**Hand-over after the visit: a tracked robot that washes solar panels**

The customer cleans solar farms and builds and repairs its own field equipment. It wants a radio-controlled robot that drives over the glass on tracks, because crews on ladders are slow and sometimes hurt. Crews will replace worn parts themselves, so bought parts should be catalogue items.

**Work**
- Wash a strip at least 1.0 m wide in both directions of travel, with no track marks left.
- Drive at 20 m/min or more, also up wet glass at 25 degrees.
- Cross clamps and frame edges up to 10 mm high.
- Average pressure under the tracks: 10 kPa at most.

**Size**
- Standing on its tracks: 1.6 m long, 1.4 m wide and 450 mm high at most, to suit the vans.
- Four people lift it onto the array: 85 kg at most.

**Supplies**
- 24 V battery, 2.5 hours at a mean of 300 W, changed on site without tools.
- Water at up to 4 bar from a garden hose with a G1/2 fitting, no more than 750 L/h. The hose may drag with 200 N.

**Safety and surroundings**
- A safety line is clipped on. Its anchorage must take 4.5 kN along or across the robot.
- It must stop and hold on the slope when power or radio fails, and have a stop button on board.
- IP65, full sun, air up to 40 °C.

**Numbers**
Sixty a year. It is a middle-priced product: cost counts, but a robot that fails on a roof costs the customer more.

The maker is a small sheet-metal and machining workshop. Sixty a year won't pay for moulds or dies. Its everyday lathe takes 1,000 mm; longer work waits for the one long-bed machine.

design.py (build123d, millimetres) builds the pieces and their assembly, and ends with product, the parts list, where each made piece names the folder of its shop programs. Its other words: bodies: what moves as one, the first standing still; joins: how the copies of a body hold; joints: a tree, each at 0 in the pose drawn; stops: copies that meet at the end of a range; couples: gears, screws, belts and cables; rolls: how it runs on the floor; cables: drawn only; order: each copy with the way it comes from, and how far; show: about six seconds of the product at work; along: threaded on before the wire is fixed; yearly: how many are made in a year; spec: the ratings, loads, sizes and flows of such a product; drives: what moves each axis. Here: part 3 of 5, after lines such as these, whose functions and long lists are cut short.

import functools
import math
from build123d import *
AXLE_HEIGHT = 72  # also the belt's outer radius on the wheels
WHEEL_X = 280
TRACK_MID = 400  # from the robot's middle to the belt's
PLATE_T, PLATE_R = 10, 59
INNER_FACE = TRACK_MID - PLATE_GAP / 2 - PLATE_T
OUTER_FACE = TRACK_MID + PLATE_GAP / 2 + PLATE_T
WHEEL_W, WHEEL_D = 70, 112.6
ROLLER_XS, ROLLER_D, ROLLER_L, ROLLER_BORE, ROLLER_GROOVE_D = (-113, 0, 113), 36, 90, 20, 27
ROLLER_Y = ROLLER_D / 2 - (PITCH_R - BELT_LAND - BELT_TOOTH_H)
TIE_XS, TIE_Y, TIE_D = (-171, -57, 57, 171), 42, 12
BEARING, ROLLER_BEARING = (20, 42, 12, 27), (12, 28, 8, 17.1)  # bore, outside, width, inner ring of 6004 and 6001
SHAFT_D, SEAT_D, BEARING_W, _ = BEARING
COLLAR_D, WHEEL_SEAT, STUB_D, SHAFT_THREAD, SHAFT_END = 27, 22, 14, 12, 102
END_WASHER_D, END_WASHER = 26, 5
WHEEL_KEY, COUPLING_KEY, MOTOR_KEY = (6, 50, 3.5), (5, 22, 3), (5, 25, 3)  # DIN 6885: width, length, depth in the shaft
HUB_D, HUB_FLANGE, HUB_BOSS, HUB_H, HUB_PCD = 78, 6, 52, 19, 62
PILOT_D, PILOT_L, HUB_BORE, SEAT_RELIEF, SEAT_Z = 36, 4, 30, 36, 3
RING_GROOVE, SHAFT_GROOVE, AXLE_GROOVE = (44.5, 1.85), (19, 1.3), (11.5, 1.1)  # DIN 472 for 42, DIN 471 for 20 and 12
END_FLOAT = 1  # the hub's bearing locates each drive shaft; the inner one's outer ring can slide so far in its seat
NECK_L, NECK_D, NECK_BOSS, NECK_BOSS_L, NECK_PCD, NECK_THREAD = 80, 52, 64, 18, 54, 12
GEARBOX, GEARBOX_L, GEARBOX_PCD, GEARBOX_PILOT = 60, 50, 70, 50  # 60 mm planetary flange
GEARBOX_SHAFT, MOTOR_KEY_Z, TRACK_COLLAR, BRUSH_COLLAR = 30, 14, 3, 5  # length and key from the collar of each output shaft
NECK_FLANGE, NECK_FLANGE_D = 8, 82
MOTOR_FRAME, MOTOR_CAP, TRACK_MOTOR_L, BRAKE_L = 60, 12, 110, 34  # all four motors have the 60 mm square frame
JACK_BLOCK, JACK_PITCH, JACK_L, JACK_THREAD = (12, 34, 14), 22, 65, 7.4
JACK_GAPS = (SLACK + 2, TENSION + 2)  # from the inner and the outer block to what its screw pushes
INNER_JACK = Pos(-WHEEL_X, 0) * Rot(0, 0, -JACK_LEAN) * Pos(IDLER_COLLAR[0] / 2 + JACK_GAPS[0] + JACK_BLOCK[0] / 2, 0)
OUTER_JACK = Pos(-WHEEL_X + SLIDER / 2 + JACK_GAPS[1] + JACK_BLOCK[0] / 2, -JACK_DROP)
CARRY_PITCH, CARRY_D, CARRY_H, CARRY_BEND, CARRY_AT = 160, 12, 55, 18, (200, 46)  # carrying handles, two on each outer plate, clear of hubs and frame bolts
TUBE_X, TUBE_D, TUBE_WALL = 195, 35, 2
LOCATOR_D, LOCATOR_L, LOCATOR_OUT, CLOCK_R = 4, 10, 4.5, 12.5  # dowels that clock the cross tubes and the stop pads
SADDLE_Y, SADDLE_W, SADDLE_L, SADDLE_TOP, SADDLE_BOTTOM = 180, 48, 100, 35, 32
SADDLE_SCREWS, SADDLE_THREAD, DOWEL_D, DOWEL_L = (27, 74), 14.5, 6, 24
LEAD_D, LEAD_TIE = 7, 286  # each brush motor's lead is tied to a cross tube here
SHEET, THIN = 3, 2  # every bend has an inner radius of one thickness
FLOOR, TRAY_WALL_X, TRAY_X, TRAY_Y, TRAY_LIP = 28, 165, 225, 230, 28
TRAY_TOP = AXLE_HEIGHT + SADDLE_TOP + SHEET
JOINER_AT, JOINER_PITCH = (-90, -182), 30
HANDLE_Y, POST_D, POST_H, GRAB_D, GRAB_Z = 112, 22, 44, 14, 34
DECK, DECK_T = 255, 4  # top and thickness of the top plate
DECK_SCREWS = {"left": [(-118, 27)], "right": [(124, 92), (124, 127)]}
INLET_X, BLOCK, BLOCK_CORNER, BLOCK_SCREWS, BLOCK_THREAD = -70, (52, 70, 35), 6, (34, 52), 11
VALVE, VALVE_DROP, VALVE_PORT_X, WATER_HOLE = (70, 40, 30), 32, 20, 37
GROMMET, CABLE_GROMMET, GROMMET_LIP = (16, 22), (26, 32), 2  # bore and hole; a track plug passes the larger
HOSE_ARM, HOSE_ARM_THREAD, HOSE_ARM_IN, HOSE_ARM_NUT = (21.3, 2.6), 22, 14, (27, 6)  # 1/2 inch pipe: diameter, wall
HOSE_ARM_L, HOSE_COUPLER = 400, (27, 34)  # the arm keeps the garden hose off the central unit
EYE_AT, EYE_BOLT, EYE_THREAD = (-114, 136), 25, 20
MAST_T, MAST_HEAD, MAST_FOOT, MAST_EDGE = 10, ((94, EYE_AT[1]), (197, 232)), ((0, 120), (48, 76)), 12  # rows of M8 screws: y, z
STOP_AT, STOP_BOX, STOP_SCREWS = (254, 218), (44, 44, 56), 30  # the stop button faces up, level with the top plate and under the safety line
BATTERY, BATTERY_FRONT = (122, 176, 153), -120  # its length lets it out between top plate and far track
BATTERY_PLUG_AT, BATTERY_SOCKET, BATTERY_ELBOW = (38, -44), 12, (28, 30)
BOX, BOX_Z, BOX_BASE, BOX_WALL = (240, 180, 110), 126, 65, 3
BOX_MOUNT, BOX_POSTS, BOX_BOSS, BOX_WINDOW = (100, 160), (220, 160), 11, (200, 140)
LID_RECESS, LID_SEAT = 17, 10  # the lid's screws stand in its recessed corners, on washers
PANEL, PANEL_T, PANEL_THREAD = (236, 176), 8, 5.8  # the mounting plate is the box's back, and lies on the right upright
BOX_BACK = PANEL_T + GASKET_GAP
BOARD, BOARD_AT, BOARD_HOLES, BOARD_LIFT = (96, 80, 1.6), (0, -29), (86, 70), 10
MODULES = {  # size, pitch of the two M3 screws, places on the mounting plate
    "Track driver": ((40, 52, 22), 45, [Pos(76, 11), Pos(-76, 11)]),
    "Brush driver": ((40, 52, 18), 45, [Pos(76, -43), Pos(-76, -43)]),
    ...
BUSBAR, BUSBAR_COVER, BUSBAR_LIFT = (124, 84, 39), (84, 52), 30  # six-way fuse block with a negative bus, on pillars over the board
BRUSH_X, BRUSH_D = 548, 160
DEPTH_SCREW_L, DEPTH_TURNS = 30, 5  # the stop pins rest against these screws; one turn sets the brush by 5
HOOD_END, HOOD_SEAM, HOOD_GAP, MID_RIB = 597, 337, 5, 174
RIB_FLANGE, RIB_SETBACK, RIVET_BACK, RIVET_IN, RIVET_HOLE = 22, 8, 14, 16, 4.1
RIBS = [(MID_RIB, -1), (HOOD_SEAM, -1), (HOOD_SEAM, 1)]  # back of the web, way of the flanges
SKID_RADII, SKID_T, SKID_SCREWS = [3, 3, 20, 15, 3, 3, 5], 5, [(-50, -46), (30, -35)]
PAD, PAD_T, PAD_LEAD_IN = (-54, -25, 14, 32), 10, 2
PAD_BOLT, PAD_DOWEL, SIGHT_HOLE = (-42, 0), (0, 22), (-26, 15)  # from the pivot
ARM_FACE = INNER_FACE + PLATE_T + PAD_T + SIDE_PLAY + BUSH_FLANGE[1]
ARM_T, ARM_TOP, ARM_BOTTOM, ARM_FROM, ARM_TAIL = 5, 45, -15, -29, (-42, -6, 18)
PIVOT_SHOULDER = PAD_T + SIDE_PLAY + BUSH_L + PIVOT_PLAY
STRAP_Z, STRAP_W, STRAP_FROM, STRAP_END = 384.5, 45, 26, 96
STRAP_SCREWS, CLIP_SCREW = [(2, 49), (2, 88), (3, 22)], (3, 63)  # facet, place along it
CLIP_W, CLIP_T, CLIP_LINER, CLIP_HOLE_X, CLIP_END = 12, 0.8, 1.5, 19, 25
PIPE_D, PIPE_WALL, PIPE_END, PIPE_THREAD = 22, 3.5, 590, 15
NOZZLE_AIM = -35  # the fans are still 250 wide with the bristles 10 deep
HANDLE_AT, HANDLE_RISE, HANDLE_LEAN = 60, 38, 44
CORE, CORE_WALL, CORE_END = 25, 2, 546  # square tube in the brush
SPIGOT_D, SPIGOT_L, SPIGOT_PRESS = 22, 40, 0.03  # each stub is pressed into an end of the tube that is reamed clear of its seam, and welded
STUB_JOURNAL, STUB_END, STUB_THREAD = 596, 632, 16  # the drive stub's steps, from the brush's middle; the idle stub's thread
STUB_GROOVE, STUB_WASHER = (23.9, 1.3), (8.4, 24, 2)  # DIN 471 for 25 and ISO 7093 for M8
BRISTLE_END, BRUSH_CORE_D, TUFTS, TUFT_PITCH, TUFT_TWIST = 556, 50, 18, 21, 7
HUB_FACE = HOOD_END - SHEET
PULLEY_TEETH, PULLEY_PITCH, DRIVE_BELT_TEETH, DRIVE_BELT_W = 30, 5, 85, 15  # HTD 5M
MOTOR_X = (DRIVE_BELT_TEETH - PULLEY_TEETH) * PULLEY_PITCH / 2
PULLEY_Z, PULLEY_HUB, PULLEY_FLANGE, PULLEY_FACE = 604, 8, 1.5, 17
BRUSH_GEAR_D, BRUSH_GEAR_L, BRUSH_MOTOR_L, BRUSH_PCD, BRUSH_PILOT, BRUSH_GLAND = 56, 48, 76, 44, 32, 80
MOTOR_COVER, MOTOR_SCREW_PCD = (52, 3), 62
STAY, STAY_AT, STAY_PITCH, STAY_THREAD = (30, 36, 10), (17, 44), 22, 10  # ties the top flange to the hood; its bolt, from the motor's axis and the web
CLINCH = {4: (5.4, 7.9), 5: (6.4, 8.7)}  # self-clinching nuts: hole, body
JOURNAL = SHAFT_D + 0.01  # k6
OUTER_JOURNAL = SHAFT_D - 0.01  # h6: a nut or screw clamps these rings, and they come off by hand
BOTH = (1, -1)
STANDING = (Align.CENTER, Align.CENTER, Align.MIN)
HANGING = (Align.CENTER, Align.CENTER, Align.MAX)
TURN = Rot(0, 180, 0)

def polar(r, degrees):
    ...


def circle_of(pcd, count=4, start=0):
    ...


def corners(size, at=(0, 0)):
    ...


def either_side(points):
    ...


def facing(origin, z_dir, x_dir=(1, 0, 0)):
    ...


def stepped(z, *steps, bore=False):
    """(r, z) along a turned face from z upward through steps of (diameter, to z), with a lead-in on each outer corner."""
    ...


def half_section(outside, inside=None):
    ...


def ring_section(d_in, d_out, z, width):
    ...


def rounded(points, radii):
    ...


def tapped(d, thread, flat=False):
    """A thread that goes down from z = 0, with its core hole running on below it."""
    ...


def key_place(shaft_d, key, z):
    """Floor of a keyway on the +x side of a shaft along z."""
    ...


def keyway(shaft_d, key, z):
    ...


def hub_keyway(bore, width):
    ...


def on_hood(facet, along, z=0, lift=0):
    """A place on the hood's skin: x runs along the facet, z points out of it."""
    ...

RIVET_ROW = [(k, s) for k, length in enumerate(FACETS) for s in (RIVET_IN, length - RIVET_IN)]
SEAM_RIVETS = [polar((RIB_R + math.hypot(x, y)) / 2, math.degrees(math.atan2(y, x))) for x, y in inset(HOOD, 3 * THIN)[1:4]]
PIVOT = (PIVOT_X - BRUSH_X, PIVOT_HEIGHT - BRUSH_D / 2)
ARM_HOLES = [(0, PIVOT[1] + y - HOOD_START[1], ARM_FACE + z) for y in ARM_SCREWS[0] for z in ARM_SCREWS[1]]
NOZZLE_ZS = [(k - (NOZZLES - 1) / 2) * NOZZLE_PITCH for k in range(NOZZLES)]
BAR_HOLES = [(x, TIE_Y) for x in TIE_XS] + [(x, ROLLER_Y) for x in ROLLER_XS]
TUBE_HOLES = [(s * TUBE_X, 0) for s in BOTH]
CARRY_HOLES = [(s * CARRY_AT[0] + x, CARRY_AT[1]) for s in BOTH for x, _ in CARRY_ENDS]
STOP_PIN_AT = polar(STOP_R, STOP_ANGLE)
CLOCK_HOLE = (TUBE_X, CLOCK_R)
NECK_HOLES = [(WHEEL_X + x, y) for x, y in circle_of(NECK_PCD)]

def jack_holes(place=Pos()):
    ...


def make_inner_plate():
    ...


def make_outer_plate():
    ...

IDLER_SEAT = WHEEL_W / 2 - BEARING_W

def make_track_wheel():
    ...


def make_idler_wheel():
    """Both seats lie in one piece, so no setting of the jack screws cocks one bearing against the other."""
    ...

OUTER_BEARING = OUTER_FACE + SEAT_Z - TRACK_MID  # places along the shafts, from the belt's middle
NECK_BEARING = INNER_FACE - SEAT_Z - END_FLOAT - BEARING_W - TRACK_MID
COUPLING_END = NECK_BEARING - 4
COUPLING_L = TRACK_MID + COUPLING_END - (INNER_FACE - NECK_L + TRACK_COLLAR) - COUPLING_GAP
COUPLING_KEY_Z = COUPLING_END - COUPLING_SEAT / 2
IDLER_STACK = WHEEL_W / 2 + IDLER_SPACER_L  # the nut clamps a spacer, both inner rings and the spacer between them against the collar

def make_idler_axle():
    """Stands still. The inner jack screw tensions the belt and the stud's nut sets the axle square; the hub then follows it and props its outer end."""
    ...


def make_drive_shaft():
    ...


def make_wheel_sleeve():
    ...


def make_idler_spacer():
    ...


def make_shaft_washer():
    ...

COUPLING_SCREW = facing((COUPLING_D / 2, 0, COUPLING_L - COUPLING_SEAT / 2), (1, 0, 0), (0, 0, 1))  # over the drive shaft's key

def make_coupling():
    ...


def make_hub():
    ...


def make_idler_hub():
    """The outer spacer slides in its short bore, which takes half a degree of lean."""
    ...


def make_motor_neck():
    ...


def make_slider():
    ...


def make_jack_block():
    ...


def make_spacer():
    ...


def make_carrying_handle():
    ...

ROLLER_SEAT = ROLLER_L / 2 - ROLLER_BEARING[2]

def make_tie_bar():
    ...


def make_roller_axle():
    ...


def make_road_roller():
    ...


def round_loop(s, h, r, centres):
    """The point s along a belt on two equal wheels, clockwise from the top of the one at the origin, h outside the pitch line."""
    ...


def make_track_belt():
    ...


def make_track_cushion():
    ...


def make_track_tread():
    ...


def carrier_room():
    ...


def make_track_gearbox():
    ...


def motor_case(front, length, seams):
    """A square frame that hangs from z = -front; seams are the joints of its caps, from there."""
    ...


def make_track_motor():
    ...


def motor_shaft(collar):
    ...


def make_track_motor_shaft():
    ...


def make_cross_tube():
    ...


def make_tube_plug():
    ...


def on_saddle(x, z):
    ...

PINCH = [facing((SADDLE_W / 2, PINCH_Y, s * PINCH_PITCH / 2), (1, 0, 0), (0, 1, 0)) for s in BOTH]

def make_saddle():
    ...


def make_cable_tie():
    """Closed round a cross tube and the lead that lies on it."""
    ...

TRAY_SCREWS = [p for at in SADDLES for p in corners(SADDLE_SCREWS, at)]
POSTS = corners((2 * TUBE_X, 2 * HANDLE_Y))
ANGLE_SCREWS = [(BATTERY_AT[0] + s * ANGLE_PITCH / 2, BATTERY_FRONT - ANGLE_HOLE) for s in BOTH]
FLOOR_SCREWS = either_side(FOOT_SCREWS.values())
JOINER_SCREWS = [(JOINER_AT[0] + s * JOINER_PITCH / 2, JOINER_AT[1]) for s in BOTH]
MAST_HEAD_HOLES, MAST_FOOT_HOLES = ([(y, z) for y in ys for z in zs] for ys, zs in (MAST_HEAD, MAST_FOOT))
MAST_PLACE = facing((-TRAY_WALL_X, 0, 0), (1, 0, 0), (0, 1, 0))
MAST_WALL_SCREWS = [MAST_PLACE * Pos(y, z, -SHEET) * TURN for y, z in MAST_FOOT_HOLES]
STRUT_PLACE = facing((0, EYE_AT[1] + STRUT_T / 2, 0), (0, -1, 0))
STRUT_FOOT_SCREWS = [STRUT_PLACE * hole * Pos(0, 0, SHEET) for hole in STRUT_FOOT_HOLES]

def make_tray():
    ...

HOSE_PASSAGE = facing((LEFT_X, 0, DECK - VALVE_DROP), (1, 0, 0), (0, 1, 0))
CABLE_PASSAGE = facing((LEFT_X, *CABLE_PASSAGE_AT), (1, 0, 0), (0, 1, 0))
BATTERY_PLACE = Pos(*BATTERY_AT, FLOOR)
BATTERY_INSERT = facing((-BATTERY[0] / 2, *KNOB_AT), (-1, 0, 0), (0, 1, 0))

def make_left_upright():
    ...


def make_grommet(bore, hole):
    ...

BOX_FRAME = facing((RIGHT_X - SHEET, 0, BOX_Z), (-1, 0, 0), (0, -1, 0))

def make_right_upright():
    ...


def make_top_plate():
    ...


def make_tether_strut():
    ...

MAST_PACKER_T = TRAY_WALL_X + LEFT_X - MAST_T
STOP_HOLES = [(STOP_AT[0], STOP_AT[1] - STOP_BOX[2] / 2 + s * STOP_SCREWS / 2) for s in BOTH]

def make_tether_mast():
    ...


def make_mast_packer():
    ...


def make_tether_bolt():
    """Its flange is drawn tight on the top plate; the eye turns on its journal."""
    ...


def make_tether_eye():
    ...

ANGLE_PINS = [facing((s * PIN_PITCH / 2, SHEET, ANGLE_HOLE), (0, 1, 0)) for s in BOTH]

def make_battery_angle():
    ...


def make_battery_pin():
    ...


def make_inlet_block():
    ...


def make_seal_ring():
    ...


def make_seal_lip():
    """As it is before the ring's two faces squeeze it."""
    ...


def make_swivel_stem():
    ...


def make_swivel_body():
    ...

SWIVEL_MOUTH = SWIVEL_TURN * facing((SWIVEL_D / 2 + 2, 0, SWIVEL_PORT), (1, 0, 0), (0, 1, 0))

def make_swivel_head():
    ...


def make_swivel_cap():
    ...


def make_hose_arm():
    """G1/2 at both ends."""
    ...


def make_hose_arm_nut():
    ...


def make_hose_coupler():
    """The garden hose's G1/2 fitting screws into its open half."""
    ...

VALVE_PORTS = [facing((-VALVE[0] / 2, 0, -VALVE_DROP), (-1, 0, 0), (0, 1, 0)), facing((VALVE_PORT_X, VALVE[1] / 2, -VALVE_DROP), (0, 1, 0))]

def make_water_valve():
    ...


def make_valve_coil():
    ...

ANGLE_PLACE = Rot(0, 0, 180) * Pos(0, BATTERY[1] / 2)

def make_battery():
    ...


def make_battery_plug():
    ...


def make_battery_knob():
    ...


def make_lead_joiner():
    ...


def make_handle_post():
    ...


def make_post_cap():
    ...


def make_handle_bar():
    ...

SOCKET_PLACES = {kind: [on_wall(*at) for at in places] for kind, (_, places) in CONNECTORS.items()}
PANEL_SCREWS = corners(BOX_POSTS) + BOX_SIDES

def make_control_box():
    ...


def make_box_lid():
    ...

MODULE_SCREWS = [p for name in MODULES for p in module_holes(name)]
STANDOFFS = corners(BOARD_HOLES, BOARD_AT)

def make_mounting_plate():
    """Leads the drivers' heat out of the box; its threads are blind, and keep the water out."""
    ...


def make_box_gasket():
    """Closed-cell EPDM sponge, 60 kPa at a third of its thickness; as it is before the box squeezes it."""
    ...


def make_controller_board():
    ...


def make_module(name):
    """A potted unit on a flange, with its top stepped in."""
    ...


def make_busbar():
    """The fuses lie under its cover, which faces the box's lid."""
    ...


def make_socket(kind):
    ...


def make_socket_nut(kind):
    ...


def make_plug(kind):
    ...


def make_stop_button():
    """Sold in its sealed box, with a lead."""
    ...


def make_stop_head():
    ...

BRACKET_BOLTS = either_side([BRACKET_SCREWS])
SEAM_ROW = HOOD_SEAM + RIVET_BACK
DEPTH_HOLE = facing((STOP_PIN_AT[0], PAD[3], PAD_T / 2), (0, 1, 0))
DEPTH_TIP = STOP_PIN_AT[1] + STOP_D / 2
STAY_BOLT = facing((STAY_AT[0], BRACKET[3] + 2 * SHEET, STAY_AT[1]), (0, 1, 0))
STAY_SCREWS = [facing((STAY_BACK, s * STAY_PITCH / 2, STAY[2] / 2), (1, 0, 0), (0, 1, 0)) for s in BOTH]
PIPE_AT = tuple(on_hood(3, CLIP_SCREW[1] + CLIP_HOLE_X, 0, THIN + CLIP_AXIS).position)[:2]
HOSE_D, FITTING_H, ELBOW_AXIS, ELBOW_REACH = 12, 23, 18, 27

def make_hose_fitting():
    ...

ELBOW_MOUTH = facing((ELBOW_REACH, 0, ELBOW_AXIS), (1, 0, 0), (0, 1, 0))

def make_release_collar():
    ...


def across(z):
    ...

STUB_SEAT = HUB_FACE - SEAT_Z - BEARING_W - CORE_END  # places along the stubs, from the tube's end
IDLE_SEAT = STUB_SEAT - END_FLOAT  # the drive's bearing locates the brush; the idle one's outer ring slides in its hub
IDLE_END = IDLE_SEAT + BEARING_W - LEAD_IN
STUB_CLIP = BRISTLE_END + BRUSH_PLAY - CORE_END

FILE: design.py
STUB_KEY_Z = HOOD_END - CORE_END + BRUSH_COLLAR + MOTOR_KEY_Z
SPIGOT = (SPIGOT_D + SPIGOT_PRESS, 0)
IDLE_STUB_PROFILE = stepped(-SPIGOT_L, SPIGOT, (CORE, IDLE_SEAT), (OUTER_JOURNAL, IDLE_END))
DRIVE_STUB_PROFILE = stepped(-SPIGOT_L, SPIGOT, (CORE, STUB_SEAT), (JOURNAL, STUB_JOURNAL - CORE_END), (STUB_D - 0.02, STUB_END - CORE_END))


def stub(profile):
    """No wider than the tube, so that the brush's segments slide over it."""
    with BuildPart() as axle:
        revolve(half_section(profile), Axis.Z)
        revolve(ring_section(STUB_GROOVE[0], CORE + 1, STUB_CLIP, STUB_GROOVE[1]), Axis.Z, mode=Mode.SUBTRACT)
    return axle.part


def make_idle_stub():
    with BuildPart() as axle:
        add(stub(IDLE_STUB_PROFILE))
        with Locations((0, 0, IDLE_END)):
            add(tapped(8, STUB_THREAD), mode=Mode.SUBTRACT)
    return axle.part


def make_drive_stub():
    with BuildPart() as axle:
        add(stub(DRIVE_STUB_PROFILE))
        add(keyway(STUB_D, MOTOR_KEY, STUB_KEY_Z), mode=Mode.SUBTRACT)
    return axle.part


BRUSH_BAYS = {"Middle brush": (-MID_RIB, MID_RIB), "Short brush": (MID_RIB, HOOD_SEAM), "End brush": (HOOD_SEAM, BRISTLE_END)}


def make_brush(name):
    """Rings of tufts in a helix on a core with a square bore; each ring meets the next, from end to end."""
    length = BRUSH_BAYS[name][1] - BRUSH_BAYS[name][0]
    rings = round(length / TUFT_PITCH)
    step = length / rings
    # The tufts bend, and work 5 to 10 deep on the glass; they are drawn straight and just touching it
    star = [polar(r, 360 * k / TUFTS + a) for k in range(TUFTS) for r, a in ((BRUSH_CORE_D / 2 + 1, -8), (BRUSH_D / 2, -6), (BRUSH_D / 2, 6), (BRUSH_CORE_D / 2 + 1, 8))]
    with BuildPart() as brush:
        for k in range(rings):
            with BuildSketch(Plane.XY.offset(k * step - length / 2)):
                Polygon(*star, align=None, rotation=TUFT_TWIST * k)
                Rectangle(CORE + 0.2, CORE + 0.2, mode=Mode.SUBTRACT)
        extrude(amount=step)
    return brush.part


def make_brush_gearbox():
    with BuildPart() as gearbox:
        Cylinder(BRUSH_GEAR_D / 2, BRUSH_GEAR_L, align=HANGING)
        chamfer(gearbox.edges(), 0.5)
        Cylinder(BRUSH_PILOT / 2, 4, align=STANDING)
        revolve(carrier_room(), Axis.Z, mode=Mode.SUBTRACT)
        with Locations(*circle_of(BRUSH_PCD, 4, 45)):
            Hole(5 / 2, 10)
    return gearbox.part


def make_brush_motor():
    with BuildPart() as motor:
        add(motor_case(BRUSH_GEAR_L, BRUSH_MOTOR_L, (MOTOR_CAP, BRUSH_MOTOR_L - MOTOR_CAP)))
        with BuildSketch(across(-BRUSH_GLAND)):
            RegularPolygon(8, 6, major_radius=False)  # cable gland
        extrude(amount=MOTOR_FRAME / 2 + 10)
        with BuildSketch(Plane.XY.offset(-BRUSH_GEAR_L - BRUSH_MOTOR_L)):  # round cover over the Hall sensors, and the heads of the case's screws
            Circle(MOTOR_COVER[0] / 2)
            with Locations(*circle_of(MOTOR_SCREW_PCD, 4, 45)):
                Circle(2.75)
                RegularPolygon(1.25, 6, major_radius=False, mode=Mode.SUBTRACT)
        extrude(amount=-MOTOR_COVER[1])
    return motor.part


def make_brush_motor_shaft():
    return motor_shaft(BRUSH_COLLAR)


PULLEY_R = PULLEY_TEETH * PULLEY_PITCH / (2 * math.pi)
PULLEY_SCREWS = [facing((*polar(r, a), PULLEY_HUB / 2), (*polar(1, a), 0), (0, 0, 1)) for r, a in ((STUB_D / 2 + 2, 0), (STUB_D / 2, 90))]


def make_pulley(flanged):
    """The motor's flanges guide the belt, which slides on sideways over the brush's plain pulley."""
    with BuildPart() as pulley:
        Cylinder(33 / 2, PULLEY_HUB + PULLEY_FLANGE, align=STANDING)
        if flanged:
            with Locations((0, 0, PULLEY_HUB), (0, 0, PULLEY_HUB + PULLEY_FLANGE + PULLEY_FACE)):
                Cylinder(51 / 2, PULLEY_FLANGE, align=STANDING)
        with BuildSketch(Plane.XY.offset(PULLEY_HUB + PULLEY_FLANGE)):
            Circle(PULLEY_R - 0.6)
            with PolarLocations(PULLEY_R - 0.6, PULLEY_TEETH):
                add(rounded([(0.3, 1.9), (-2.2, 1.5), (-2.2, -1.5), (0.3, -1.9)], [0, 1.2, 1.2, 0]), mode=Mode.SUBTRACT)
        extrude(amount=PULLEY_FACE if flanged else PULLEY_FACE + PULLEY_FLANGE)
        Hole(STUB_D / 2)
        extrude(hub_keyway(STUB_D, MOTOR_KEY[0]), 2 * PULLEY_FACE, mode=Mode.SUBTRACT)
        with Locations(*[p * Pos(0, 0, -2) for p in PULLEY_SCREWS]):
            Cylinder(5 / 2, 14, align=STANDING, mode=Mode.SUBTRACT)
    return pulley.part


def make_drive_belt():
    half = [(0.6, -2.5), (1.05, -2.15), (1.4, -1.5), (1.75, -0.55)]
    tooth = [(-u, h) for u, h in half[::-1]] + half
    inside = [round_loop((k + 0.5) * PULLEY_PITCH + u, h, PULLEY_R, MOTOR_X) for k in range(DRIVE_BELT_TEETH) for u, h in tooth]
    with BuildPart() as belt:
        with BuildSketch():
            with Locations((MOTOR_X / 2, 0)):
                SlotCenterToCenter(MOTOR_X, 2 * (PULLEY_R + 1.2))
            Polygon(*inside, align=None, mode=Mode.SUBTRACT)
        extrude(amount=DRIVE_BELT_W / 2, both=True)
    return belt.part


# ================================================================ standard parts
HEADS = {  # across, high, key
    "ISO4762": {3: (5.5, 3, 2.5), 4: (7, 4, 3), 5: (8.5, 5, 4), 6: (10, 6, 5), 8: (13, 8, 6)},
    "ISO7380": {4: (7.6, 2.2, 2.5), 5: (9.5, 2.75, 3), 6: (10.5, 3.3, 4), 8: (14, 4.4, 5)},
    "ISO4017": {8: (13, 5.3, 0), 10: (16, 6.4, 0)},
    "ISO4026": {5: (5, 0, 2.5), 6: (6, 0, 3)},
}
NUTS = {"ISO10511": {4: (7, 3.2, 5), 5: (8, 4.7, 6.2), 6: (10, 5.2, 7), 8: (13, 6.8, 9.2), 10: (16, 8.4, 11.4), 12: (18, 10.8, 14.4)}}
WASHERS = {4: (4.3, 9, 0.8), 5: (5.3, 10, 1), 6: (6.4, 12, 1.6), 8: (8.4, 16, 1.6), 10: (10.5, 20, 2)}

def hexagon(across_flats, height):
    r, c = across_flats / 2, 0.06 * across_flats
    with BuildPart() as prism:
        revolve(half_section([(r, 0), (1.16 * r, c), (1.16 * r, height - c), (r, height)]), Axis.Z)
        with BuildSketch():
            RegularPolygon(r, 6, major_radius=False)
        extrude(amount=height, mode=Mode.INTERSECT)
    return prism.part


def make_screw(standard, d, length):
    wide, high, key = HEADS[standard][d]
    with BuildPart() as screw:
        revolve(half_section([(0.39 * d, -length), (d / 2, 0.6 - length), (d / 2, 0)]), Axis.Z)
        if standard == "ISO4017":
            add(hexagon(wide, high))
        elif standard == "ISO4762":
            revolve(half_section([(wide / 2, 0), (wide / 2, 0.9 * high), (0.45 * wide, high)]), Axis.Z)
        elif standard == "ISO7380":
            revolve(half_section([(wide / 2, 0), (wide / 2, 0.15 * high), (0.42 * wide, 0.55 * high), (0.24 * wide, high)]), Axis.Z)
        if key:
            with BuildSketch(Plane.XY.offset(high)):
                RegularPolygon(key / 2, 6, major_radius=False)
            extrude(amount=-0.6 * (high or d), mode=Mode.SUBTRACT)
    return screw.part


def make_nut(standard, d):
    across_flats, high, over_all = NUTS[standard][d]
    with BuildPart() as nut:
        add(hexagon(across_flats, high))
        revolve(half_section([(0.47 * across_flats, high), (0.4 * across_flats, over_all)]), Axis.Z)
        Hole(d / 2)
    return nut.part


def make_washer(size):
    bore, outside, thickness = size
    with BuildPart() as washer:
        revolve(ring_section(bore, outside, 0, thickness), Axis.Z)
    return washer.part


def make_clinch_nut(d):
    shank, body = CLINCH[d]
    with BuildPart() as nut:
        revolve(half_section([(shank / 2, -0.9), (shank / 2, 0), (body / 2, 0), (body / 2, 2)], [(d / 2, -0.9), (d / 2, 2)]), Axis.Z)
    return nut.part


def make_rivet(grip):
    with BuildPart() as rivet:
        revolve(half_section([(2.1, -grip - 4), (2.9, -grip - 1.5), (2.9, -grip), (2, -grip), (2, 0), (4.2, 0), (4.2, 0.6), (2.7, 1.4), (1.2, 1.7)],
                             [(0, -grip - 4), (0, 0.5), (1.2, 0.5)]), Axis.Z)
    return rivet.part


def make_inner_ring(size):
    bore, _, width, land = size
    with BuildPart() as ring:
        revolve(half_section([(land / 2, 0), (land / 2, width)], stepped(0, (bore, width), bore=True)), Axis.Z)
    return ring.part


def make_outer_ring(size):
    _, outside, width, land = size
    with BuildPart() as ring:
        revolve(half_section(stepped(0, (outside, width)), [(land / 2 + 0.1, 0), (land / 2 + 0.1, width)]), Axis.Z)
    return ring.part


def make_circlip(groove, thickness, width, lug, gap):
    """DIN 471 for a positive width, DIN 472 for a negative one."""
    r = groove / 2
    with BuildPart() as clip:
        with BuildSketch():
            Circle(max(r, r + width))
            Circle(min(r, r + width), mode=Mode.SUBTRACT)
            with Locations(*[Rot(0, 0, s * math.degrees((gap + abs(lug)) / 2 / r)) * Pos(0, -r - lug / 2 - math.copysign(0.3, lug)) for s in BOTH]):
                Circle(abs(lug) / 2 - 0.2)
                Circle(abs(lug) / 5, mode=Mode.SUBTRACT)
            Rectangle(gap, groove, align=(Align.CENTER, Align.MAX), mode=Mode.SUBTRACT)
        extrude(amount=thickness)
    return clip.part


def make_key(size):
    with BuildPart() as key:
        with BuildSketch():
            SlotOverall(size[1], size[0])
        extrude(amount=size[0])
        chamfer(key.faces().filter_by(Axis.Z).edges(), 0.3)
    return key.part


def make_dowel(d, length):
    with BuildPart() as dowel:
        revolve(half_section(stepped(0, (d, length))), Axis.Z)
    return dowel.part


def make_standoff(height, stud):
    with BuildPart() as standoff:
        add(hexagon(5.5, height))
        Cylinder(3 / 2, stud, align=HANGING)
        with Locations((0, 0, height)):
            Hole(3 / 2, 6)
    return standoff.part


# ================================================================ where each copy stands
# Track and brush units are built twice: the second is the first after half a turn about the robot's middle.
HALVES = (Rot(0, 0, 0), Rot(0, 0, 180))
TRACK = facing((0, 0, AXLE_HEIGHT), (0, -1, 0))  # near track: y is up, z points outward
BRUSH = facing((BRUSH_X, 0, BRUSH_D / 2), (0, -1, 0))  # right brush: y is up, z points to the hose's end
DRIVE, IDLER = Pos(WHEEL_X, 0, TRACK_MID), Pos(-WHEEL_X, 0, TRACK_MID)
NECK = Pos(WHEEL_X, 0, INNER_FACE) * TURN
TRACK_GEARBOX = Pos(WHEEL_X, 0, INNER_FACE - NECK_L)
TRACK_HUB, IDLER_HUB = (Pos(s * WHEEL_X, 0, OUTER_FACE) for s in BOTH)
BRUSH_HUBS = [Pos(0, 0, HUB_FACE) * TURN, Pos(0, 0, -HUB_FACE)]
ROLLERS = [Pos(x, ROLLER_Y, TRACK_MID) for x in ROLLER_XS]
JACKS = [INNER_JACK * Pos(0, 0, INNER_FACE + PLATE_T), OUTER_JACK * Pos(0, 0, OUTER_FACE - PLATE_T) * Rot(180, 0, 0)]
JACK_AXIS = facing((JACK_BLOCK[0] / 2, 0, JACK_BLOCK[2] / 2), (1, 0, 0), (0, 1, 0))
SIDES = (Rot(0, 0, 0), Rot(180, 0, 0))
PADS = [Pos(*PIVOT, INNER_FACE + PLATE_T), Pos(*PIVOT, -INNER_FACE - PLATE_T - PAD_T)]
BRACKET_PLACE = Pos(-MOTOR_X, 0, -HOOD_END - SHEET)
STAY_PLACE = BRACKET_PLACE * STAY_BOLT
BRUSH_MOTOR = Pos(-MOTOR_X, 0, -HOOD_END) * TURN
MOTOR_SHAFT = BRUSH_MOTOR * Rot(0, 0, 90)
PULLEYS = [TURN * Pos(0, 0, PULLEY_Z), MOTOR_SHAFT * Pos(0, 0, PULLEY_Z - HOOD_END)]
STUBS = [Pos(0, 0, CORE_END), TURN * Pos(0, 0, CORE_END)]
PIPE = Pos(*PIPE_AT) * Rot(0, 0, NOZZLE_AIM)
ELBOW = Pos(*PIPE_AT, PIPE_END) * Rot(0, 0, 90)
CLIPS = [on_hood(3, CLIP_SCREW[1] + CLIP_HOLE_X, s * STRAP_Z, THIN) * Rot(0, 0, 180) for s in BOTH]
HANDLE_ENDS = [on_hood(2, HANDLE_AT) * Rot(0, 0, a) * Pos(0, HANDLE_Y) for a in (0, 180)]
INLET = Pos(INLET_X, 0, DECK)
SWIVEL = INLET * Pos(0, 0, BLOCK[2])
CASE = Pos(0, 0, BOX_BACK)
BOARD_PLACE = Pos(*BOARD_AT, PANEL_T + BOARD_LIFT)
BUSBAR_PLACE = BOARD_PLACE * Pos(0, 0, BOARD[2] + BUSBAR_LIFT)
EYE = Pos(*EYE_AT, DECK)
STOP = Pos(-TRAY_WALL_X - STOP_BOX[0] / 2, *STOP_AT)
HOSE_ARM_PLACE = SWIVEL * SWIVEL_MOUTH * Pos(0, 0, -HOSE_ARM_IN)
DECK_HOLES = either_side(DECK_SCREWS["left"] + DECK_SCREWS["right"])


def track(*places):
    return [half * TRACK * p for half in HALVES for p in places]


def brush(*places):
    return [half * BRUSH * p for half in HALVES for p in places]


def in_box(*places):
    return [BOX_FRAME * p for p in places]


def up(z, points=((0, 0),)):
    return [Pos(x, y, z) for x, y in points]


def down(z, points=((0, 0),)):
    return [p * TURN for p in up(z, points)]


def each(frames, places):
    return [f * p for f in frames for p in places]


def ends(z):
    return [Pos(0, 0, z), TURN * Pos(0, 0, z)]


def both_ends(at):
    """A place on each side of a brush unit's middle, with z pointing outward."""
    return [Pos(*at) * side for side in SIDES]


def at_arms(at=(0, 0)):
    return both_ends((PIVOT[0] + at[0], PIVOT[1] + at[1]))


def hood_row(z, holes=RIVET_ROW, lift=0):
    return [on_hood(*at, s * z, lift) for s in BOTH for at in holes]


def behind_arms(depth, t):
    """A flat piece this far under the hood's skin: turned over at the hose's end."""
    return [on_hood(0, 0, SEAM_ROW, -depth) * SIDES[1], on_hood(0, 0, -SEAM_ROW, -depth - t)]


SHAFT_WASHERS = [DRIVE * Pos(0, 0, OUTER_BEARING + BEARING_W), IDLER * Pos(0, 0, IDLER_STACK)]
PLACES = {
    "Inner plate": track(*up(INNER_FACE)),
    "Outer plate": track(*up(OUTER_FACE - PLATE_T)),
    "Track belt": track(*up(TRACK_MID)),
    "Track wheel": track(DRIVE),
    "Drive shaft": track(DRIVE),
    "Wheel key": track(DRIVE * key_place(WHEEL_SEAT, WHEEL_KEY, 0)),
    "Wheel sleeve": track(DRIVE * Pos(0, 0, WHEEL_W / 2)),
    "Shaft washer": track(*SHAFT_WASHERS),
    "Shaft nut": track(*each(SHAFT_WASHERS, up(END_WASHER))),
    "Track hub": track(TRACK_HUB),
    "Wheel bearing": track(*each([DRIVE], up(OUTER_BEARING) + up(NECK_BEARING))),
    "Track hub circlip": track(TRACK_HUB * Pos(0, 0, SEAT_Z + BEARING_W)),
    "Drive hub screw": track(*each([TRACK_HUB], up(HUB_FLANGE, circle_of(HUB_PCD)))),
    "Idler wheel": track(IDLER),
    "Idler axle": track(IDLER),
    "Idler bearing": track(*each([IDLER], ends(IDLER_SEAT))),
    "Idler spacer": track(*each([IDLER], up(-IDLER_SEAT) + up(WHEEL_W / 2))),
    "Idler hub": track(IDLER_HUB),
    "Idler hub screw": track(*each([IDLER_HUB], up(HUB_FLANGE, circle_of(HUB_PCD)))),
    "Slider": track(Pos(-WHEEL_X, 0, OUTER_FACE - 2 * PLATE_T)),
    "Axle washer": track(*down(INNER_FACE, [(-WHEEL_X, 0)])),
    "Axle nut": track(*down(INNER_FACE - WASHERS[10][2], [(-WHEEL_X, 0)])),
    "Jack block": track(*JACKS),
    "Jack block screw": track(*each(JACKS, up(JACK_BLOCK[2], jack_holes()))),
    "Jack screw": track(*[jack * JACK_AXIS * Pos(0, 0, JACK_L - gap - JACK_BLOCK[0]) for jack, gap in zip(JACKS, JACK_GAPS)]),
    "Motor neck": track(NECK),
    "Neck screw": track(*up(INNER_FACE + PLATE_T, NECK_HOLES)),
    "Shaft circlip": track(DRIVE * Pos(0, 0, NECK_BEARING - 1.2)),
    "Coupling": track(DRIVE * Pos(0, 0, COUPLING_END - COUPLING_L)),
    "Coupling screw": track(DRIVE * Pos(0, 0, COUPLING_END - COUPLING_L) * COUPLING_SCREW),
    "Coupling key": track(DRIVE * key_place(STUB_D, COUPLING_KEY, COUPLING_KEY_Z)),
    "Track motor": track(TRACK_GEARBOX),
    "Track motor key": track(TRACK_GEARBOX * key_place(STUB_D, MOTOR_KEY, TRACK_COLLAR + MOTOR_KEY_Z)),
    "Gearbox screw": track(*each([TRACK_GEARBOX], up(NECK_FLANGE, circle_of(GEARBOX_PCD, 4, 45)))),
    "Road roller": track(*ROLLERS),
    "Roller bearing": track(*each(ROLLERS, ends(ROLLER_SEAT))),
    "Roller circlip": track(*each(ROLLERS, ends(ROLLER_L / 2 + AXLE_GROOVE[1] - 1))),
    "Tie bar": track(*up(TRACK_MID, BAR_HOLES[:len(TIE_XS)])),
    "Inner bar screw": track(*down(INNER_FACE, BAR_HOLES)),
    "Outer bar screw": track(*up(OUTER_FACE, BAR_HOLES)),
    "Carrying handle": track(*up(OUTER_FACE, [(s * CARRY_AT[0], CARRY_AT[1]) for s in BOTH])),
    "Carrying handle screw": track(*down(OUTER_FACE - PLATE_T, CARRY_HOLES)),
    "Spacer": track(*up(TRACK_MID, TUBE_HOLES)),
    "Frame washer": track(*up(OUTER_FACE, TUBE_HOLES)),
    "Frame bolt": track(*up(OUTER_FACE + WASHERS[10][2], TUBE_HOLES)),
    "Cross tube": track(Pos(TUBE_X, 0)),
    "Tube plug": track(*each([Pos(TUBE_X, 0)], ends(INNER_FACE))),
    "Tube dowel": track(Pos(*CLOCK_HOLE, INNER_FACE + LOCATOR_OUT - LOCATOR_L)),
    "Saddle": track(*[Pos(TUBE_X, 0, s * SADDLE_Y) for s in BOTH]),
    "Pinch screw": track(*each([Pos(TUBE_X, 0, s * SADDLE_Y) for s in BOTH], PINCH)),
    "Saddle dowel": track(*[Pos(TUBE_X, 0, s * SADDLE_Y) * on_saddle(0, 0) * Pos(0, 0, SHEET - DOWEL_L - 0.5) for s in BOTH]),
    "Cable tie": track(Pos(TUBE_X, 0, -LEAD_TIE)),
    "Tray screw": up(TRAY_TOP, TRAY_SCREWS),
    "Handle post": [half * p for half in HALVES for p in (Pos(TUBE_X, HANDLE_Y, TRAY_TOP), Pos(TUBE_X, -HANDLE_Y, TRAY_TOP) * HALVES[1])],
    "Handle bar": [half * Pos(TUBE_X, 0, TRAY_TOP) for half in HALVES],
    "Post screw": down(TRAY_TOP - SHEET, POSTS),
    "Floor screw": down(FLOOR - SHEET, FLOOR_SCREWS),
    "Foot nut": up(FLOOR + SHEET, FLOOR_SCREWS),
    "Angle nut": down(FLOOR - SHEET, ANGLE_SCREWS),
    "Angle screw": up(FLOOR + SHEET, ANGLE_SCREWS),
    "Deck nut": down(DECK - DECK_T - SHEET, DECK_HOLES),
    "Deck screw": up(DECK, DECK_HOLES),
    "Top plate": up(DECK - DECK_T),
    "Tether eye": [EYE],
    "Tether strut": [STRUT_PLACE],
    "Strut screw": STRUT_FOOT_SCREWS,
    "Tether mast": [MAST_PLACE],
    "Mast packer": [MAST_PLACE * Pos(0, 0, MAST_T)],
    "Mast screw": MAST_WALL_SCREWS,
    "Mast bolt": each([MAST_PLACE], down(0, MAST_HEAD_HOLES)),
    "Mast nut": each([MAST_PLACE], up(MAST_T + MAST_PACKER_T + SHEET, MAST_HEAD_HOLES[:2])),
    "Stop button": [STOP],
    "Stop screw": each([MAST_PLACE], up(MAST_T, STOP_HOLES)),
    "Inlet block": [INLET],
    "Block screw": each([INLET], down(-DECK_T, corners(BLOCK_SCREWS))),
    "Seal ring": [SWIVEL, INLET * TURN],
    "Swivel": [SWIVEL],
    "Hose arm": [HOSE_ARM_PLACE],
    "Hose arm nut": [SWIVEL * SWIVEL_MOUTH],
    "Hose coupler": [HOSE_ARM_PLACE * Pos(0, 0, HOSE_ARM_L - HOSE_ARM_IN)],
    "Valve coil": [INLET * facing((s * 17, -VALVE[1] / 2, -VALVE_DROP), (0, -1, 0)) for s in BOTH],
    "Hose fitting": each([INLET], VALVE_PORTS),
    "Fitting collar": each(each([INLET], VALVE_PORTS), up(FITTING_H)),
    "Battery": [BATTERY_PLACE],
    "Battery plug": [BATTERY_PLACE * Pos(*BATTERY_PLUG_AT, BATTERY[2]) * Rot(0, 0, -60)],
    "Battery angle": [BATTERY_PLACE * ANGLE_PLACE],
    "Battery pin": each([BATTERY_PLACE * ANGLE_PLACE], each(ANGLE_PINS, down(-SHEET))),
    "Pin screw": each([BATTERY_PLACE * ANGLE_PLACE], ANGLE_PINS),
    "Battery knob": [BATTERY_PLACE * BATTERY_INSERT * Pos(0, 0, SHEET)],
    "Grommet": [HOSE_PASSAGE],
    "Cable grommet": [CABLE_PASSAGE],
    "Lead joiner": up(FLOOR, [JOINER_AT]),
    "Joiner screw": down(FLOOR - SHEET, JOINER_SCREWS),
    "Control box": in_box(CASE),
    "Box gasket": in_box(*up(PANEL_T)),
    "Box screw": in_box(*down(-SHEET, corners(BOX_MOUNT))),
    "Box lid": in_box(*down(BOX_BACK + BOX[2])),
    "Lid washer": in_box(*up(BOX_BACK + BOX_BASE + LID_SEAT, corners(BOX_POSTS))),
    "Lid screw": in_box(*up(BOX_BACK + BOX_BASE + LID_SEAT + WASHERS[4][2], corners(BOX_POSTS))),
    "Mounting plate": [BOX_FRAME],
    "Mounting plate screw": in_box(*down(0, PANEL_SCREWS)),
    **{name: in_box(*each(up(PANEL_T), places)) for name, (_, _, places) in MODULES.items()},
    "Module screw": in_box(*up(PANEL_T + 3, MODULE_SCREWS)),
    "Standoff": in_box(*up(PANEL_T, STANDOFFS)),
    "Controller board": in_box(BOARD_PLACE),
    "Busbar pillar": in_box(*up(PANEL_T + BOARD_LIFT + BOARD[2], STANDOFFS)),
    "Busbar": in_box(BUSBAR_PLACE),
    "Busbar screw": in_box(*each([BUSBAR_PLACE], up(3, corners(BOARD_HOLES)))),
    **{f"{kind} {part}": in_box(*each([CASE], places)) for kind, places in SOCKET_PLACES.items() for part in ("socket", "socket nut", "plug")},
    "Hood": brush(Pos()),
    "Right rib": brush(*[Pos(0, 0, way * back) for back, way in RIBS]),
    "Left rib": brush(*[Pos(0, 0, -way * back) for back, way in RIBS]),
    "Rib rivet": brush(*hood_row(MID_RIB - RIVET_BACK), *hood_row(HOOD_SEAM - RIVET_BACK)),
    "Hood rivet": brush(*hood_row(SEAM_ROW, RIVET_ROW[2:])),
    "Seam rivet": brush(*[Pos(*at) * p for p in ends(HOOD_SEAM + THIN) for at in SEAM_RIVETS]),
    "Backing plate": brush(*behind_arms(2 * THIN, PLATE_T)),
    "Packer": brush(*behind_arms(THIN, THIN)),
    "Backing screw": brush(*hood_row(SEAM_ROW, RIVET_ROW[:2])),
    "End screw": brush(*hood_row(HOOD_END - RIVET_BACK)),
    "End nut": brush(*each(hood_row(HOOD_END - RIVET_BACK, lift=-THIN - SHEET), [TURN])),
    "Hose end plate": brush(Pos(0, 0, HOOD_END)),
    "Motor end plate": brush(Pos(0, 0, -HOOD_END)),
    "Skid": brush(Pos(0, 0, HOOD_END), Pos(0, 0, -HOOD_END - SKID_T)),
    "Skid screw": brush(*[Pos(*at) * end for end in ends(HOOD_END + SKID_T) for at in SKID_SCREWS]),
    "Skid nut": brush(*[Pos(*at) * end * TURN for end in ends(HUB_FACE) for at in SKID_SCREWS]),
    "Hood nut": brush(*each(hood_row(STRAP_Z, STRAP_SCREWS + [CLIP_SCREW], -THIN), [TURN])),
    "Right arm": brush(Pos(*PIVOT, ARM_FACE)),
    "Left arm": brush(Pos(*PIVOT, -ARM_FACE)),
    "Arm screw": brush(*[on_hood(k, along, s * z, ARM_T) for s in BOTH for k, along, z in ARM_HOLES]),
    "Pivot bush": brush(*each(at_arms(), down(ARM_FACE))),
    "Pivot pin": brush(*each(at_arms(), up(INNER_FACE + PLATE_T + PIVOT_SHOULDER))),
    "Stop pin": brush(*each(at_arms(STOP_PIN_AT), up(ARM_FACE + ARM_T))),
    "Stop pad": brush(*PADS),
    "Pad dowel": brush(*each(at_arms(PAD_DOWEL), up(INNER_FACE + PLATE_T - LOCATOR_OUT))),
    "Pad bolt": brush(*each(at_arms(PAD_BOLT), down(INNER_FACE - WASHERS[8][2]))),
    "Depth screw": brush(*each(PADS, [DEPTH_HOLE * Pos(0, 0, DEPTH_TIP + DEPTH_SCREW_L - PAD[3])])),
    "Arm washer": brush(*each(at_arms() + at_arms(PAD_BOLT), down(INNER_FACE))),
    "Arm nut": brush(*each(at_arms(), down(INNER_FACE - WASHERS[8][2]))),
    "Handle end": brush(*HANDLE_ENDS),
    "Handle grip": brush(on_hood(2, HANDLE_AT)),
    "Handle screw": brush(*each(HANDLE_ENDS, down(-THIN))),
    "Pipe strap": brush(*[Pos(0, 0, s * STRAP_Z) for s in BOTH]),
    "Strap screw": brush(*hood_row(STRAP_Z, STRAP_SCREWS, THIN)),
    "Clip": brush(*CLIPS),
    "Clip screw": brush(*each(CLIPS, [Pos(CLIP_HOLE_X, 0, 2 * CLIP_T + 0.02)])),
    "Spray pipe": brush(PIPE),
    "Nozzle": brush(*[PIPE * Pos(0, 0, z) for z in NOZZLE_ZS]),
    "Hose elbow": brush(ELBOW),
    "Elbow collar": brush(ELBOW * ELBOW_MOUTH),
    "Pipe plug": brush(*down(-PIPE_END, [PIPE_AT])),
    "Brush hub": brush(*BRUSH_HUBS),
    "Brush bearing": brush(BRUSH_HUBS[0] * Pos(0, 0, SEAT_Z + END_FLOAT), BRUSH_HUBS[1] * Pos(0, 0, SEAT_Z)),
    "Brush hub circlip": brush(BRUSH_HUBS[1] * Pos(0, 0, SEAT_Z + BEARING_W)),
    "Brush hub screw": brush(*each(BRUSH_HUBS, down(-SHEET, circle_of(HUB_PCD)))),
    "Brush hub nut": brush(*each(BRUSH_HUBS, up(HUB_FLANGE, circle_of(HUB_PCD)))),
    "Idle stub": brush(STUBS[0]),
    "Drive stub": brush(STUBS[1]),
    "Stub washer": brush(STUBS[0] * Pos(0, 0, IDLE_SEAT + BEARING_W)),
    "Stub screw": brush(STUBS[0] * Pos(0, 0, IDLE_SEAT + BEARING_W + STUB_WASHER[2])),
    "Stub circlip": brush(*each(STUBS, up(STUB_CLIP))),
    "Middle brush": brush(Pos()),
    **{name: brush(*ends(sum(BRUSH_BAYS[name]) / 2)) for name in ("Short brush", "End brush")},
    "Motor bracket": brush(BRACKET_PLACE),
    "Bracket stay": brush(STAY_PLACE),
    "Stay screw": brush(*each([STAY_PLACE], each(STAY_SCREWS, up(THIN)))),
    "Stay washer": brush(STAY_PLACE * Pos(0, 0, STAY[2])),
    "Stay bolt": brush(STAY_PLACE * Pos(0, 0, STAY[2] + WASHERS[5][2])),
    "Stay nut": brush(STAY_PLACE * Pos(0, 0, -SHEET) * TURN),
    "Bracket washer": brush(*down(-HOOD_END - SHEET, BRACKET_BOLTS)),
    "Bracket screw": brush(*down(-HOOD_END - SHEET - WASHERS[6][2], BRACKET_BOLTS)),
    "Bracket nut": brush(*up(-HUB_FACE, BRACKET_BOLTS)),
    "Brush motor": brush(BRUSH_MOTOR),
    "Brush motor shaft": brush(MOTOR_SHAFT),
    "Brush motor screw": brush(*each([BRUSH_MOTOR], up(SHEET, circle_of(BRUSH_PCD, 4, 45)))),
    "Pulley key": brush(STUBS[1] * key_place(STUB_D, MOTOR_KEY, STUB_KEY_Z), MOTOR_SHAFT * key_place(STUB_D, MOTOR_KEY, BRUSH_COLLAR + MOTOR_KEY_Z)),
    "Brush pulley": brush(PULLEYS[0]),
    "Pulley": brush(PULLEYS[1]),
    "Pulley screw": brush(*each(PULLEYS, [p * Pos(0, 0, 6) for p in PULLEY_SCREWS])),
    "Drive belt": brush(PULLEYS[0] * Pos(0, 0, PULLEY_HUB + PULLEY_FLANGE + PULLEY_FACE / 2)),
    **{name: [Pos()] for name in ("Tray", "Left upright", "Right upright")},
}
for _name, _others in {  # pieces that share a place
    "Track belt": ["Track cushion", "Track tread"], "Track motor": ["Track gearbox", "Track motor shaft"], "Road roller": ["Roller axle"],
    "Wheel bearing": ["Wheel bearing ring"], "Roller bearing": ["Roller bearing ring"], "Brush bearing": ["Brush bearing ring"],
    "Idler bearing": ["Idler bearing ring"], "Tether eye": ["Tether bolt"], "Handle post": ["Post cap"],
    "Swivel": ["Swivel stem", "Swivel body", "Swivel head", "Swivel cap"], "Inlet block": ["Water valve"],
    "Stop button": ["Stop head"], "Hood": ["Middle hood", "Hose end hood", "Motor end hood", "Brush tube"],
    "Clip": ["Clip band", "Clip liner"], "Nozzle": ["Nozzle holder", "Nozzle tip"], "Brush motor": ["Brush gearbox"], "Seal ring": ["Seal lip"],
}.items():
    PLACES.update(dict.fromkeys(_others, PLACES[_name]))

SCREWS = {  # all stainless; each of these that has no nylon-insert nut is fitted with medium thread-locker
    "Drive hub screw": ("ISO4762", 5, 16), "Idler hub screw": ("ISO4762", 5, 25), "Jack block screw": ("ISO7380", 5, 20),
    "Neck screw": ("ISO4762", 5, 20), "Gearbox screw": ("ISO4762", 5, 16), "Inner bar screw": ("ISO7380", 5, 20), "Outer bar screw": ("ISO7380", 5, 20),
    "Frame bolt": ("ISO4017", 10, 150), "Pinch screw": ("ISO4762", 6, 40), "Tray screw": ("ISO7380", 6, 16),
    "Floor screw": ("ISO7380", 5, 10), "Deck screw": ("ISO7380", 5, 10), "Block screw": ("ISO7380", 5, 12),
    "Strut screw": ("ISO7380", 8, 16), "Mast screw": ("ISO7380", 8, 16), "Mast bolt": ("ISO4762", 8, 40), "Pin screw": ("ISO7380", 5, 12),
    "Arm screw": ("ISO7380", 5, 20), "Pad bolt": ("ISO4017", 8, 20),
    "Strap screw": ("ISO7380", 5, 8), "Clip screw": ("ISO7380", 5, 10), "Brush hub screw": ("ISO7380", 5, 16),
    "Stub screw": ("ISO7380", 8, 16), "Bracket screw": ("ISO7380", 6, 16), "Brush motor screw": ("ISO7380", 5, 10), "Pulley screw": ("ISO4026", 5, 6),
    "Angle screw": ("ISO7380", 5, 10), "Backing screw": ("ISO7380", 4, 12), "End screw": ("ISO7380", 4, 8), "Skid screw": ("ISO7380", 4, 16),
    "Stay screw": ("ISO7380", 5, 10), "Stay bolt": ("ISO4762", 5, 16), "Coupling screw": ("ISO4026", 5, 6),
    "Carrying handle screw": ("ISO7380", 6, 20),
}
# No thread-locker on these: it cracks polycarbonate. They go into or near plastics, and are ordered with a dry nylon patch.
# The box's M5 screws get 2 N m against the inserts' brass collars, the lid's screws 0.5 N m: 13 MPa under their washers.
SCREWS |= {
    "Box screw": ("ISO7380", 5, 20), "Mounting plate screw": ("ISO7380", 5, 16), "Lid screw": ("ISO4762", 4, 20),
    "Module screw": ("ISO4762", 3, 8), "Busbar screw": ("ISO4762", 3, 8), "Stop screw": ("ISO7380", 4, 16),
    "Joiner screw": ("ISO7380", 4, 8), "Post screw": ("ISO7380", 6, 12), "Handle screw": ("ISO7380", 6, 12),
}
LOCK_NUTS = {"Shaft nut": 12, "Axle nut": 10, "Arm nut": 8, "Brush hub nut": 5, "Mast nut": 8, "Bracket nut": 6, "Skid nut": 4}
DOWELS = {"Saddle dowel": (DOWEL_D, DOWEL_L), "Tube dowel": (LOCATOR_D, LOCATOR_L), "Pad dowel": (LOCATOR_D, LOCATOR_L)}


def copies(name, piece):
    return [place * piece for place in PLACES[name]]


def screws(name):
    return copies(name, make_screw(*SCREWS[name]))


def nuts(name):
    return copies(name, make_nut("ISO10511", LOCK_NUTS[name]))


def dowels(name):
    return copies(name, make_dowel(*DOWELS[name]))


if __name__ == "__main__":
    hub, hub_circlip, clinch_nut, collar = make_hub(), make_circlip(RING_GROOVE[0], 1.75, -4.1, -5.9, 7), make_clinch_nut(5), make_release_collar()
    rivet = make_rivet(2 * THIN)
    assembly = Compound(children=[
        *copies("Inner plate", make_inner_plate()),  # Inner plate
        *copies("Outer plate", make_outer_plate()),  # Outer plate
        *copies("Track belt", make_track_belt()),  # Track belt
        *copies("Track cushion", make_track_cushion()),  # Track cushion
        *copies("Track tread", make_track_tread()),  # Track tread
        *copies("Track wheel", make_track_wheel()),  # Track wheel
        *copies("Drive shaft", make_drive_shaft()),  # Drive shaft
        *copies("Wheel key", make_key(WHEEL_KEY)),  # Wheel key

        *copies("Wheel sleeve", make_wheel_sleeve()),  # Wheel sleeve
        *copies("Shaft washer", make_shaft_washer()),  # Shaft washer
        *nuts("Shaft nut"),  # Shaft nut
        *copies("Track hub", hub),  # Track hub
        *copies("Wheel bearing", make_outer_ring(BEARING)),  # Wheel bearing
        *copies("Wheel bearing ring", make_inner_ring(BEARING)),  # Wheel bearing ring
        *copies("Track hub circlip", hub_circlip),  # Track hub circlip
        *screws("Drive hub screw"),  # Drive hub screw
        *screws("Idler hub screw"),  # Idler hub screw
        *copies("Slider", make_slider()),  # Slider
        *copies("Idler axle", make_idler_axle()),  # Idler axle
        *copies("Idler wheel", make_idler_wheel()),  # Idler wheel
        *copies("Idler bearing", make_outer_ring(BEARING)),  # Idler bearing
        *copies("Idler bearing ring", make_inner_ring(BEARING)),  # Idler bearing ring
        *copies("Idler spacer", make_idler_spacer()),  # Idler spacer
        *copies("Idler hub", make_idler_hub()),  # Idler hub
        *copies("Axle washer", make_washer(WASHERS[10])),  # Axle washer
        *nuts("Axle nut"),  # Axle nut
        *copies("Jack block", make_jack_block()),  # Jack block
        *screws("Jack block screw"),  # Jack block screw
        *copies("Jack screw", make_screw("ISO4762", 6, JACK_L)),  # Jack screw
        *copies("Motor neck", make_motor_neck()),  # Motor neck
        *screws("Neck screw"),  # Neck screw
        *copies("Shaft circlip", make_circlip(SHAFT_GROOVE[0], 1.2, 2.6, 4, 3.6)),  # Shaft circlip
        *copies("Coupling", make_coupling()),  # Coupling
        *screws("Coupling screw"),  # Coupling screw
        *copies("Coupling key", make_key(COUPLING_KEY)),  # Coupling key
        *copies("Track gearbox", make_track_gearbox()),  # Track gearbox
        *copies("Track motor", make_track_motor()),  # Track motor
        *copies("Track motor shaft", make_track_motor_shaft()),  # Track motor shaft
        *copies("Track motor key", make_key(MOTOR_KEY)),  # Track motor key
        *screws("Gearbox screw"),  # Gearbox screw
        *copies("Road roller", make_road_roller()),  # Road roller
        *copies("Roller axle", make_roller_axle()),  # Roller axle
        *copies("Roller bearing", make_outer_ring(ROLLER_BEARING)),  # Roller bearing
        *copies("Roller bearing ring", make_inner_ring(ROLLER_BEARING)),  # Roller bearing ring
        *copies("Roller circlip", make_circlip(AXLE_GROOVE[0], 1, 1.8, 3.3, 3.3)),  # Roller circlip
        *copies("Tie bar", make_tie_bar()),  # Tie bar
        *screws("Inner bar screw"),  # Inner bar screw
        *screws("Outer bar screw"),  # Outer bar screw
        *copies("Carrying handle", make_carrying_handle()),  # Carrying handle
        *screws("Carrying handle screw"),  # Carrying handle screw
        *copies("Spacer", make_spacer()),  # Spacer
        *copies("Frame washer", make_washer(WASHERS[10])),  # Frame washer
        *screws("Frame bolt"),  # Frame bolt
        *copies("Cross tube", make_cross_tube()),  # Cross tube
        *copies("Tube plug", make_tube_plug()),  # Tube plug
        *dowels("Tube dowel"),  # Tube dowel
        *copies("Saddle", make_saddle()),  # Saddle
        *screws("Pinch screw"),  # Pinch screw
        *dowels("Saddle dowel"),  # Saddle dowel
        *copies("Cable tie", make_cable_tie()),  # Cable tie
        *copies("Tray", make_tray()),  # Tray
        *screws("Tray screw"),  # Tray screw
        *copies("Handle post", make_handle_post()),  # Handle post
        *copies("Post cap", make_post_cap()),  # Post cap
        *copies("Handle bar", make_handle_bar()),  # Handle bar
        *screws("Post screw"),  # Post screw
        *copies("Left upright", make_left_upright()),  # Left upright
        *copies("Grommet", make_grommet(*GROMMET)),  # Grommet
        *copies("Cable grommet", make_grommet(*CABLE_GROMMET)),  # Cable grommet
        *copies("Right upright", make_right_upright()),  # Right upright
        *screws("Floor screw"),  # Floor screw
        *copies("Foot nut", clinch_nut),  # Foot nut
        *copies("Deck nut", clinch_nut),  # Deck nut
        *screws("Deck screw"),  # Deck screw
        *copies("Top plate", make_top_plate()),  # Top plate
        *copies("Tether eye", make_tether_eye()),  # Tether eye
        *copies("Tether bolt", make_tether_bolt()),  # Tether bolt
        *copies("Tether strut", make_tether_strut()),  # Tether strut
        *screws("Strut screw"),  # Strut screw
        *copies("Tether mast", make_tether_mast()),  # Tether mast
        *copies("Mast packer", make_mast_packer()),  # Mast packer
        *screws("Mast screw"),  # Mast screw
        *screws("Mast bolt"),  # Mast bolt
        *nuts("Mast nut"),  # Mast nut
        *copies("Inlet block", make_inlet_block()),  # Inlet block
        *screws("Block screw"),  # Block screw
        *copies("Seal ring", make_seal_ring()),  # Seal ring
        *copies("Seal lip", make_seal_lip()),  # Seal lip
        *copies("Swivel stem", make_swivel_stem()),  # Swivel stem
        *copies("Swivel body", make_swivel_body()),  # Swivel body
        *copies("Swivel head", make_swivel_head()),  # Swivel head
        *copies("Swivel cap", make_swivel_cap()),  # Swivel cap
        *copies("Hose arm", make_hose_arm()),  # Hose arm
        *copies("Hose arm nut", make_hose_arm_nut()),  # Hose arm nut
        *copies("Hose coupler", make_hose_coupler()),  # Hose coupler
        *copies("Water valve", make_water_valve()),  # Water valve
        *copies("Valve coil", make_valve_coil()),  # Valve coil
        *copies("Hose fitting", make_hose_fitting()),  # Hose fitting
        *copies("Fitting collar", collar),  # Fitting collar
        *copies("Battery", make_battery()),  # Battery
        *copies("Battery plug", make_battery_plug()),  # Battery plug
        *copies("Battery angle", make_battery_angle()),  # Battery angle
        *copies("Battery pin", make_battery_pin()),  # Battery pin
        *screws("Pin screw"),  # Pin screw
        *copies("Battery knob", make_battery_knob()),  # Battery knob
        *copies("Angle nut", clinch_nut),  # Angle nut
        *screws("Angle screw"),  # Angle screw
        *copies("Lead joiner", make_lead_joiner()),  # Lead joiner
        *screws("Joiner screw"),  # Joiner screw
        *copies("Control box", make_control_box()),  # Control box
        *copies("Box gasket", make_box_gasket()),  # Box gasket
        *screws("Box screw"),  # Box screw
        *copies("Box lid", make_box_lid()),  # Box lid
        *copies("Lid washer", make_washer(WASHERS[4])),  # Lid washer
        *screws("Lid screw"),  # Lid screw
        *copies("Mounting plate", make_mounting_plate()),  # Mounting plate
        *screws("Mounting plate screw"),  # Mounting plate screw
        *copies("Track driver", make_module("Track driver")),  # Track driver
        *copies("Brush driver", make_module("Brush driver")),  # Brush driver
        *copies("Control fuse", make_module("Control fuse")),  # Control fuse
        *copies("Fuse holder", make_module("Fuse holder")),  # Fuse holder
        *copies("Contactor", make_module("Contactor")),  # Contactor
        *copies("Receiver", make_module("Receiver")),  # Receiver
        *screws("Module screw"),  # Module screw
        *copies("Standoff", make_standoff(BOARD_LIFT, 5)),  # Standoff
        *copies("Controller board", make_controller_board()),  # Controller board
        *copies("Busbar pillar", make_standoff(BUSBAR_LIFT, 6)),  # Busbar pillar
        *copies("Busbar", make_busbar()),  # Busbar
        *screws("Busbar screw"),  # Busbar screw
        *copies("Supply socket", make_socket("Supply")),  # Supply socket
        *copies("Supply socket nut", make_socket_nut("Supply")),  # Supply socket nut
        *copies("Supply plug", make_plug("Supply")),  # Supply plug
        *copies("Near track socket", make_socket("Near track")),  # Near track socket
        *copies("Near track socket nut", make_socket_nut("Near track")),  # Near track socket nut
        *copies("Near track plug", make_plug("Near track")),  # Near track plug
        *copies("Far track socket", make_socket("Far track")),  # Far track socket
        *copies("Far track socket nut", make_socket_nut("Far track")),  # Far track socket nut
        *copies("Far track plug", make_plug("Far track")),  # Far track plug
        *copies("Left brush socket", make_socket("Left brush")),  # Left brush socket
        *copies("Left brush socket nut", make_socket_nut("Left brush")),  # Left brush socket nut
        *copies("Left brush plug", make_plug("Left brush")),  # Left brush plug
        *copies("Right brush socket", make_socket("Right brush")),  # Right brush socket
        *copies("Right brush socket nut", make_socket_nut("Right brush")),  # Right brush socket nut
        *copies("Right brush plug", make_plug("Right brush")),  # Right brush plug
        *copies("Valve socket", make_socket("Valve")),  # Valve socket
        *copies("Valve socket nut", make_socket_nut("Valve")),  # Valve socket nut
        *copies("Valve plug", make_plug("Valve")),  # Valve plug
        *copies("Stop socket", make_socket("Stop")),  # Stop socket
        *copies("Stop socket nut", make_socket_nut("Stop")),  # Stop socket nut
        *copies("Stop plug", make_plug("Stop")),  # Stop plug
        *copies("Stop button", make_stop_button()),  # Stop button
        *copies("Stop head", make_stop_head()),  # Stop head
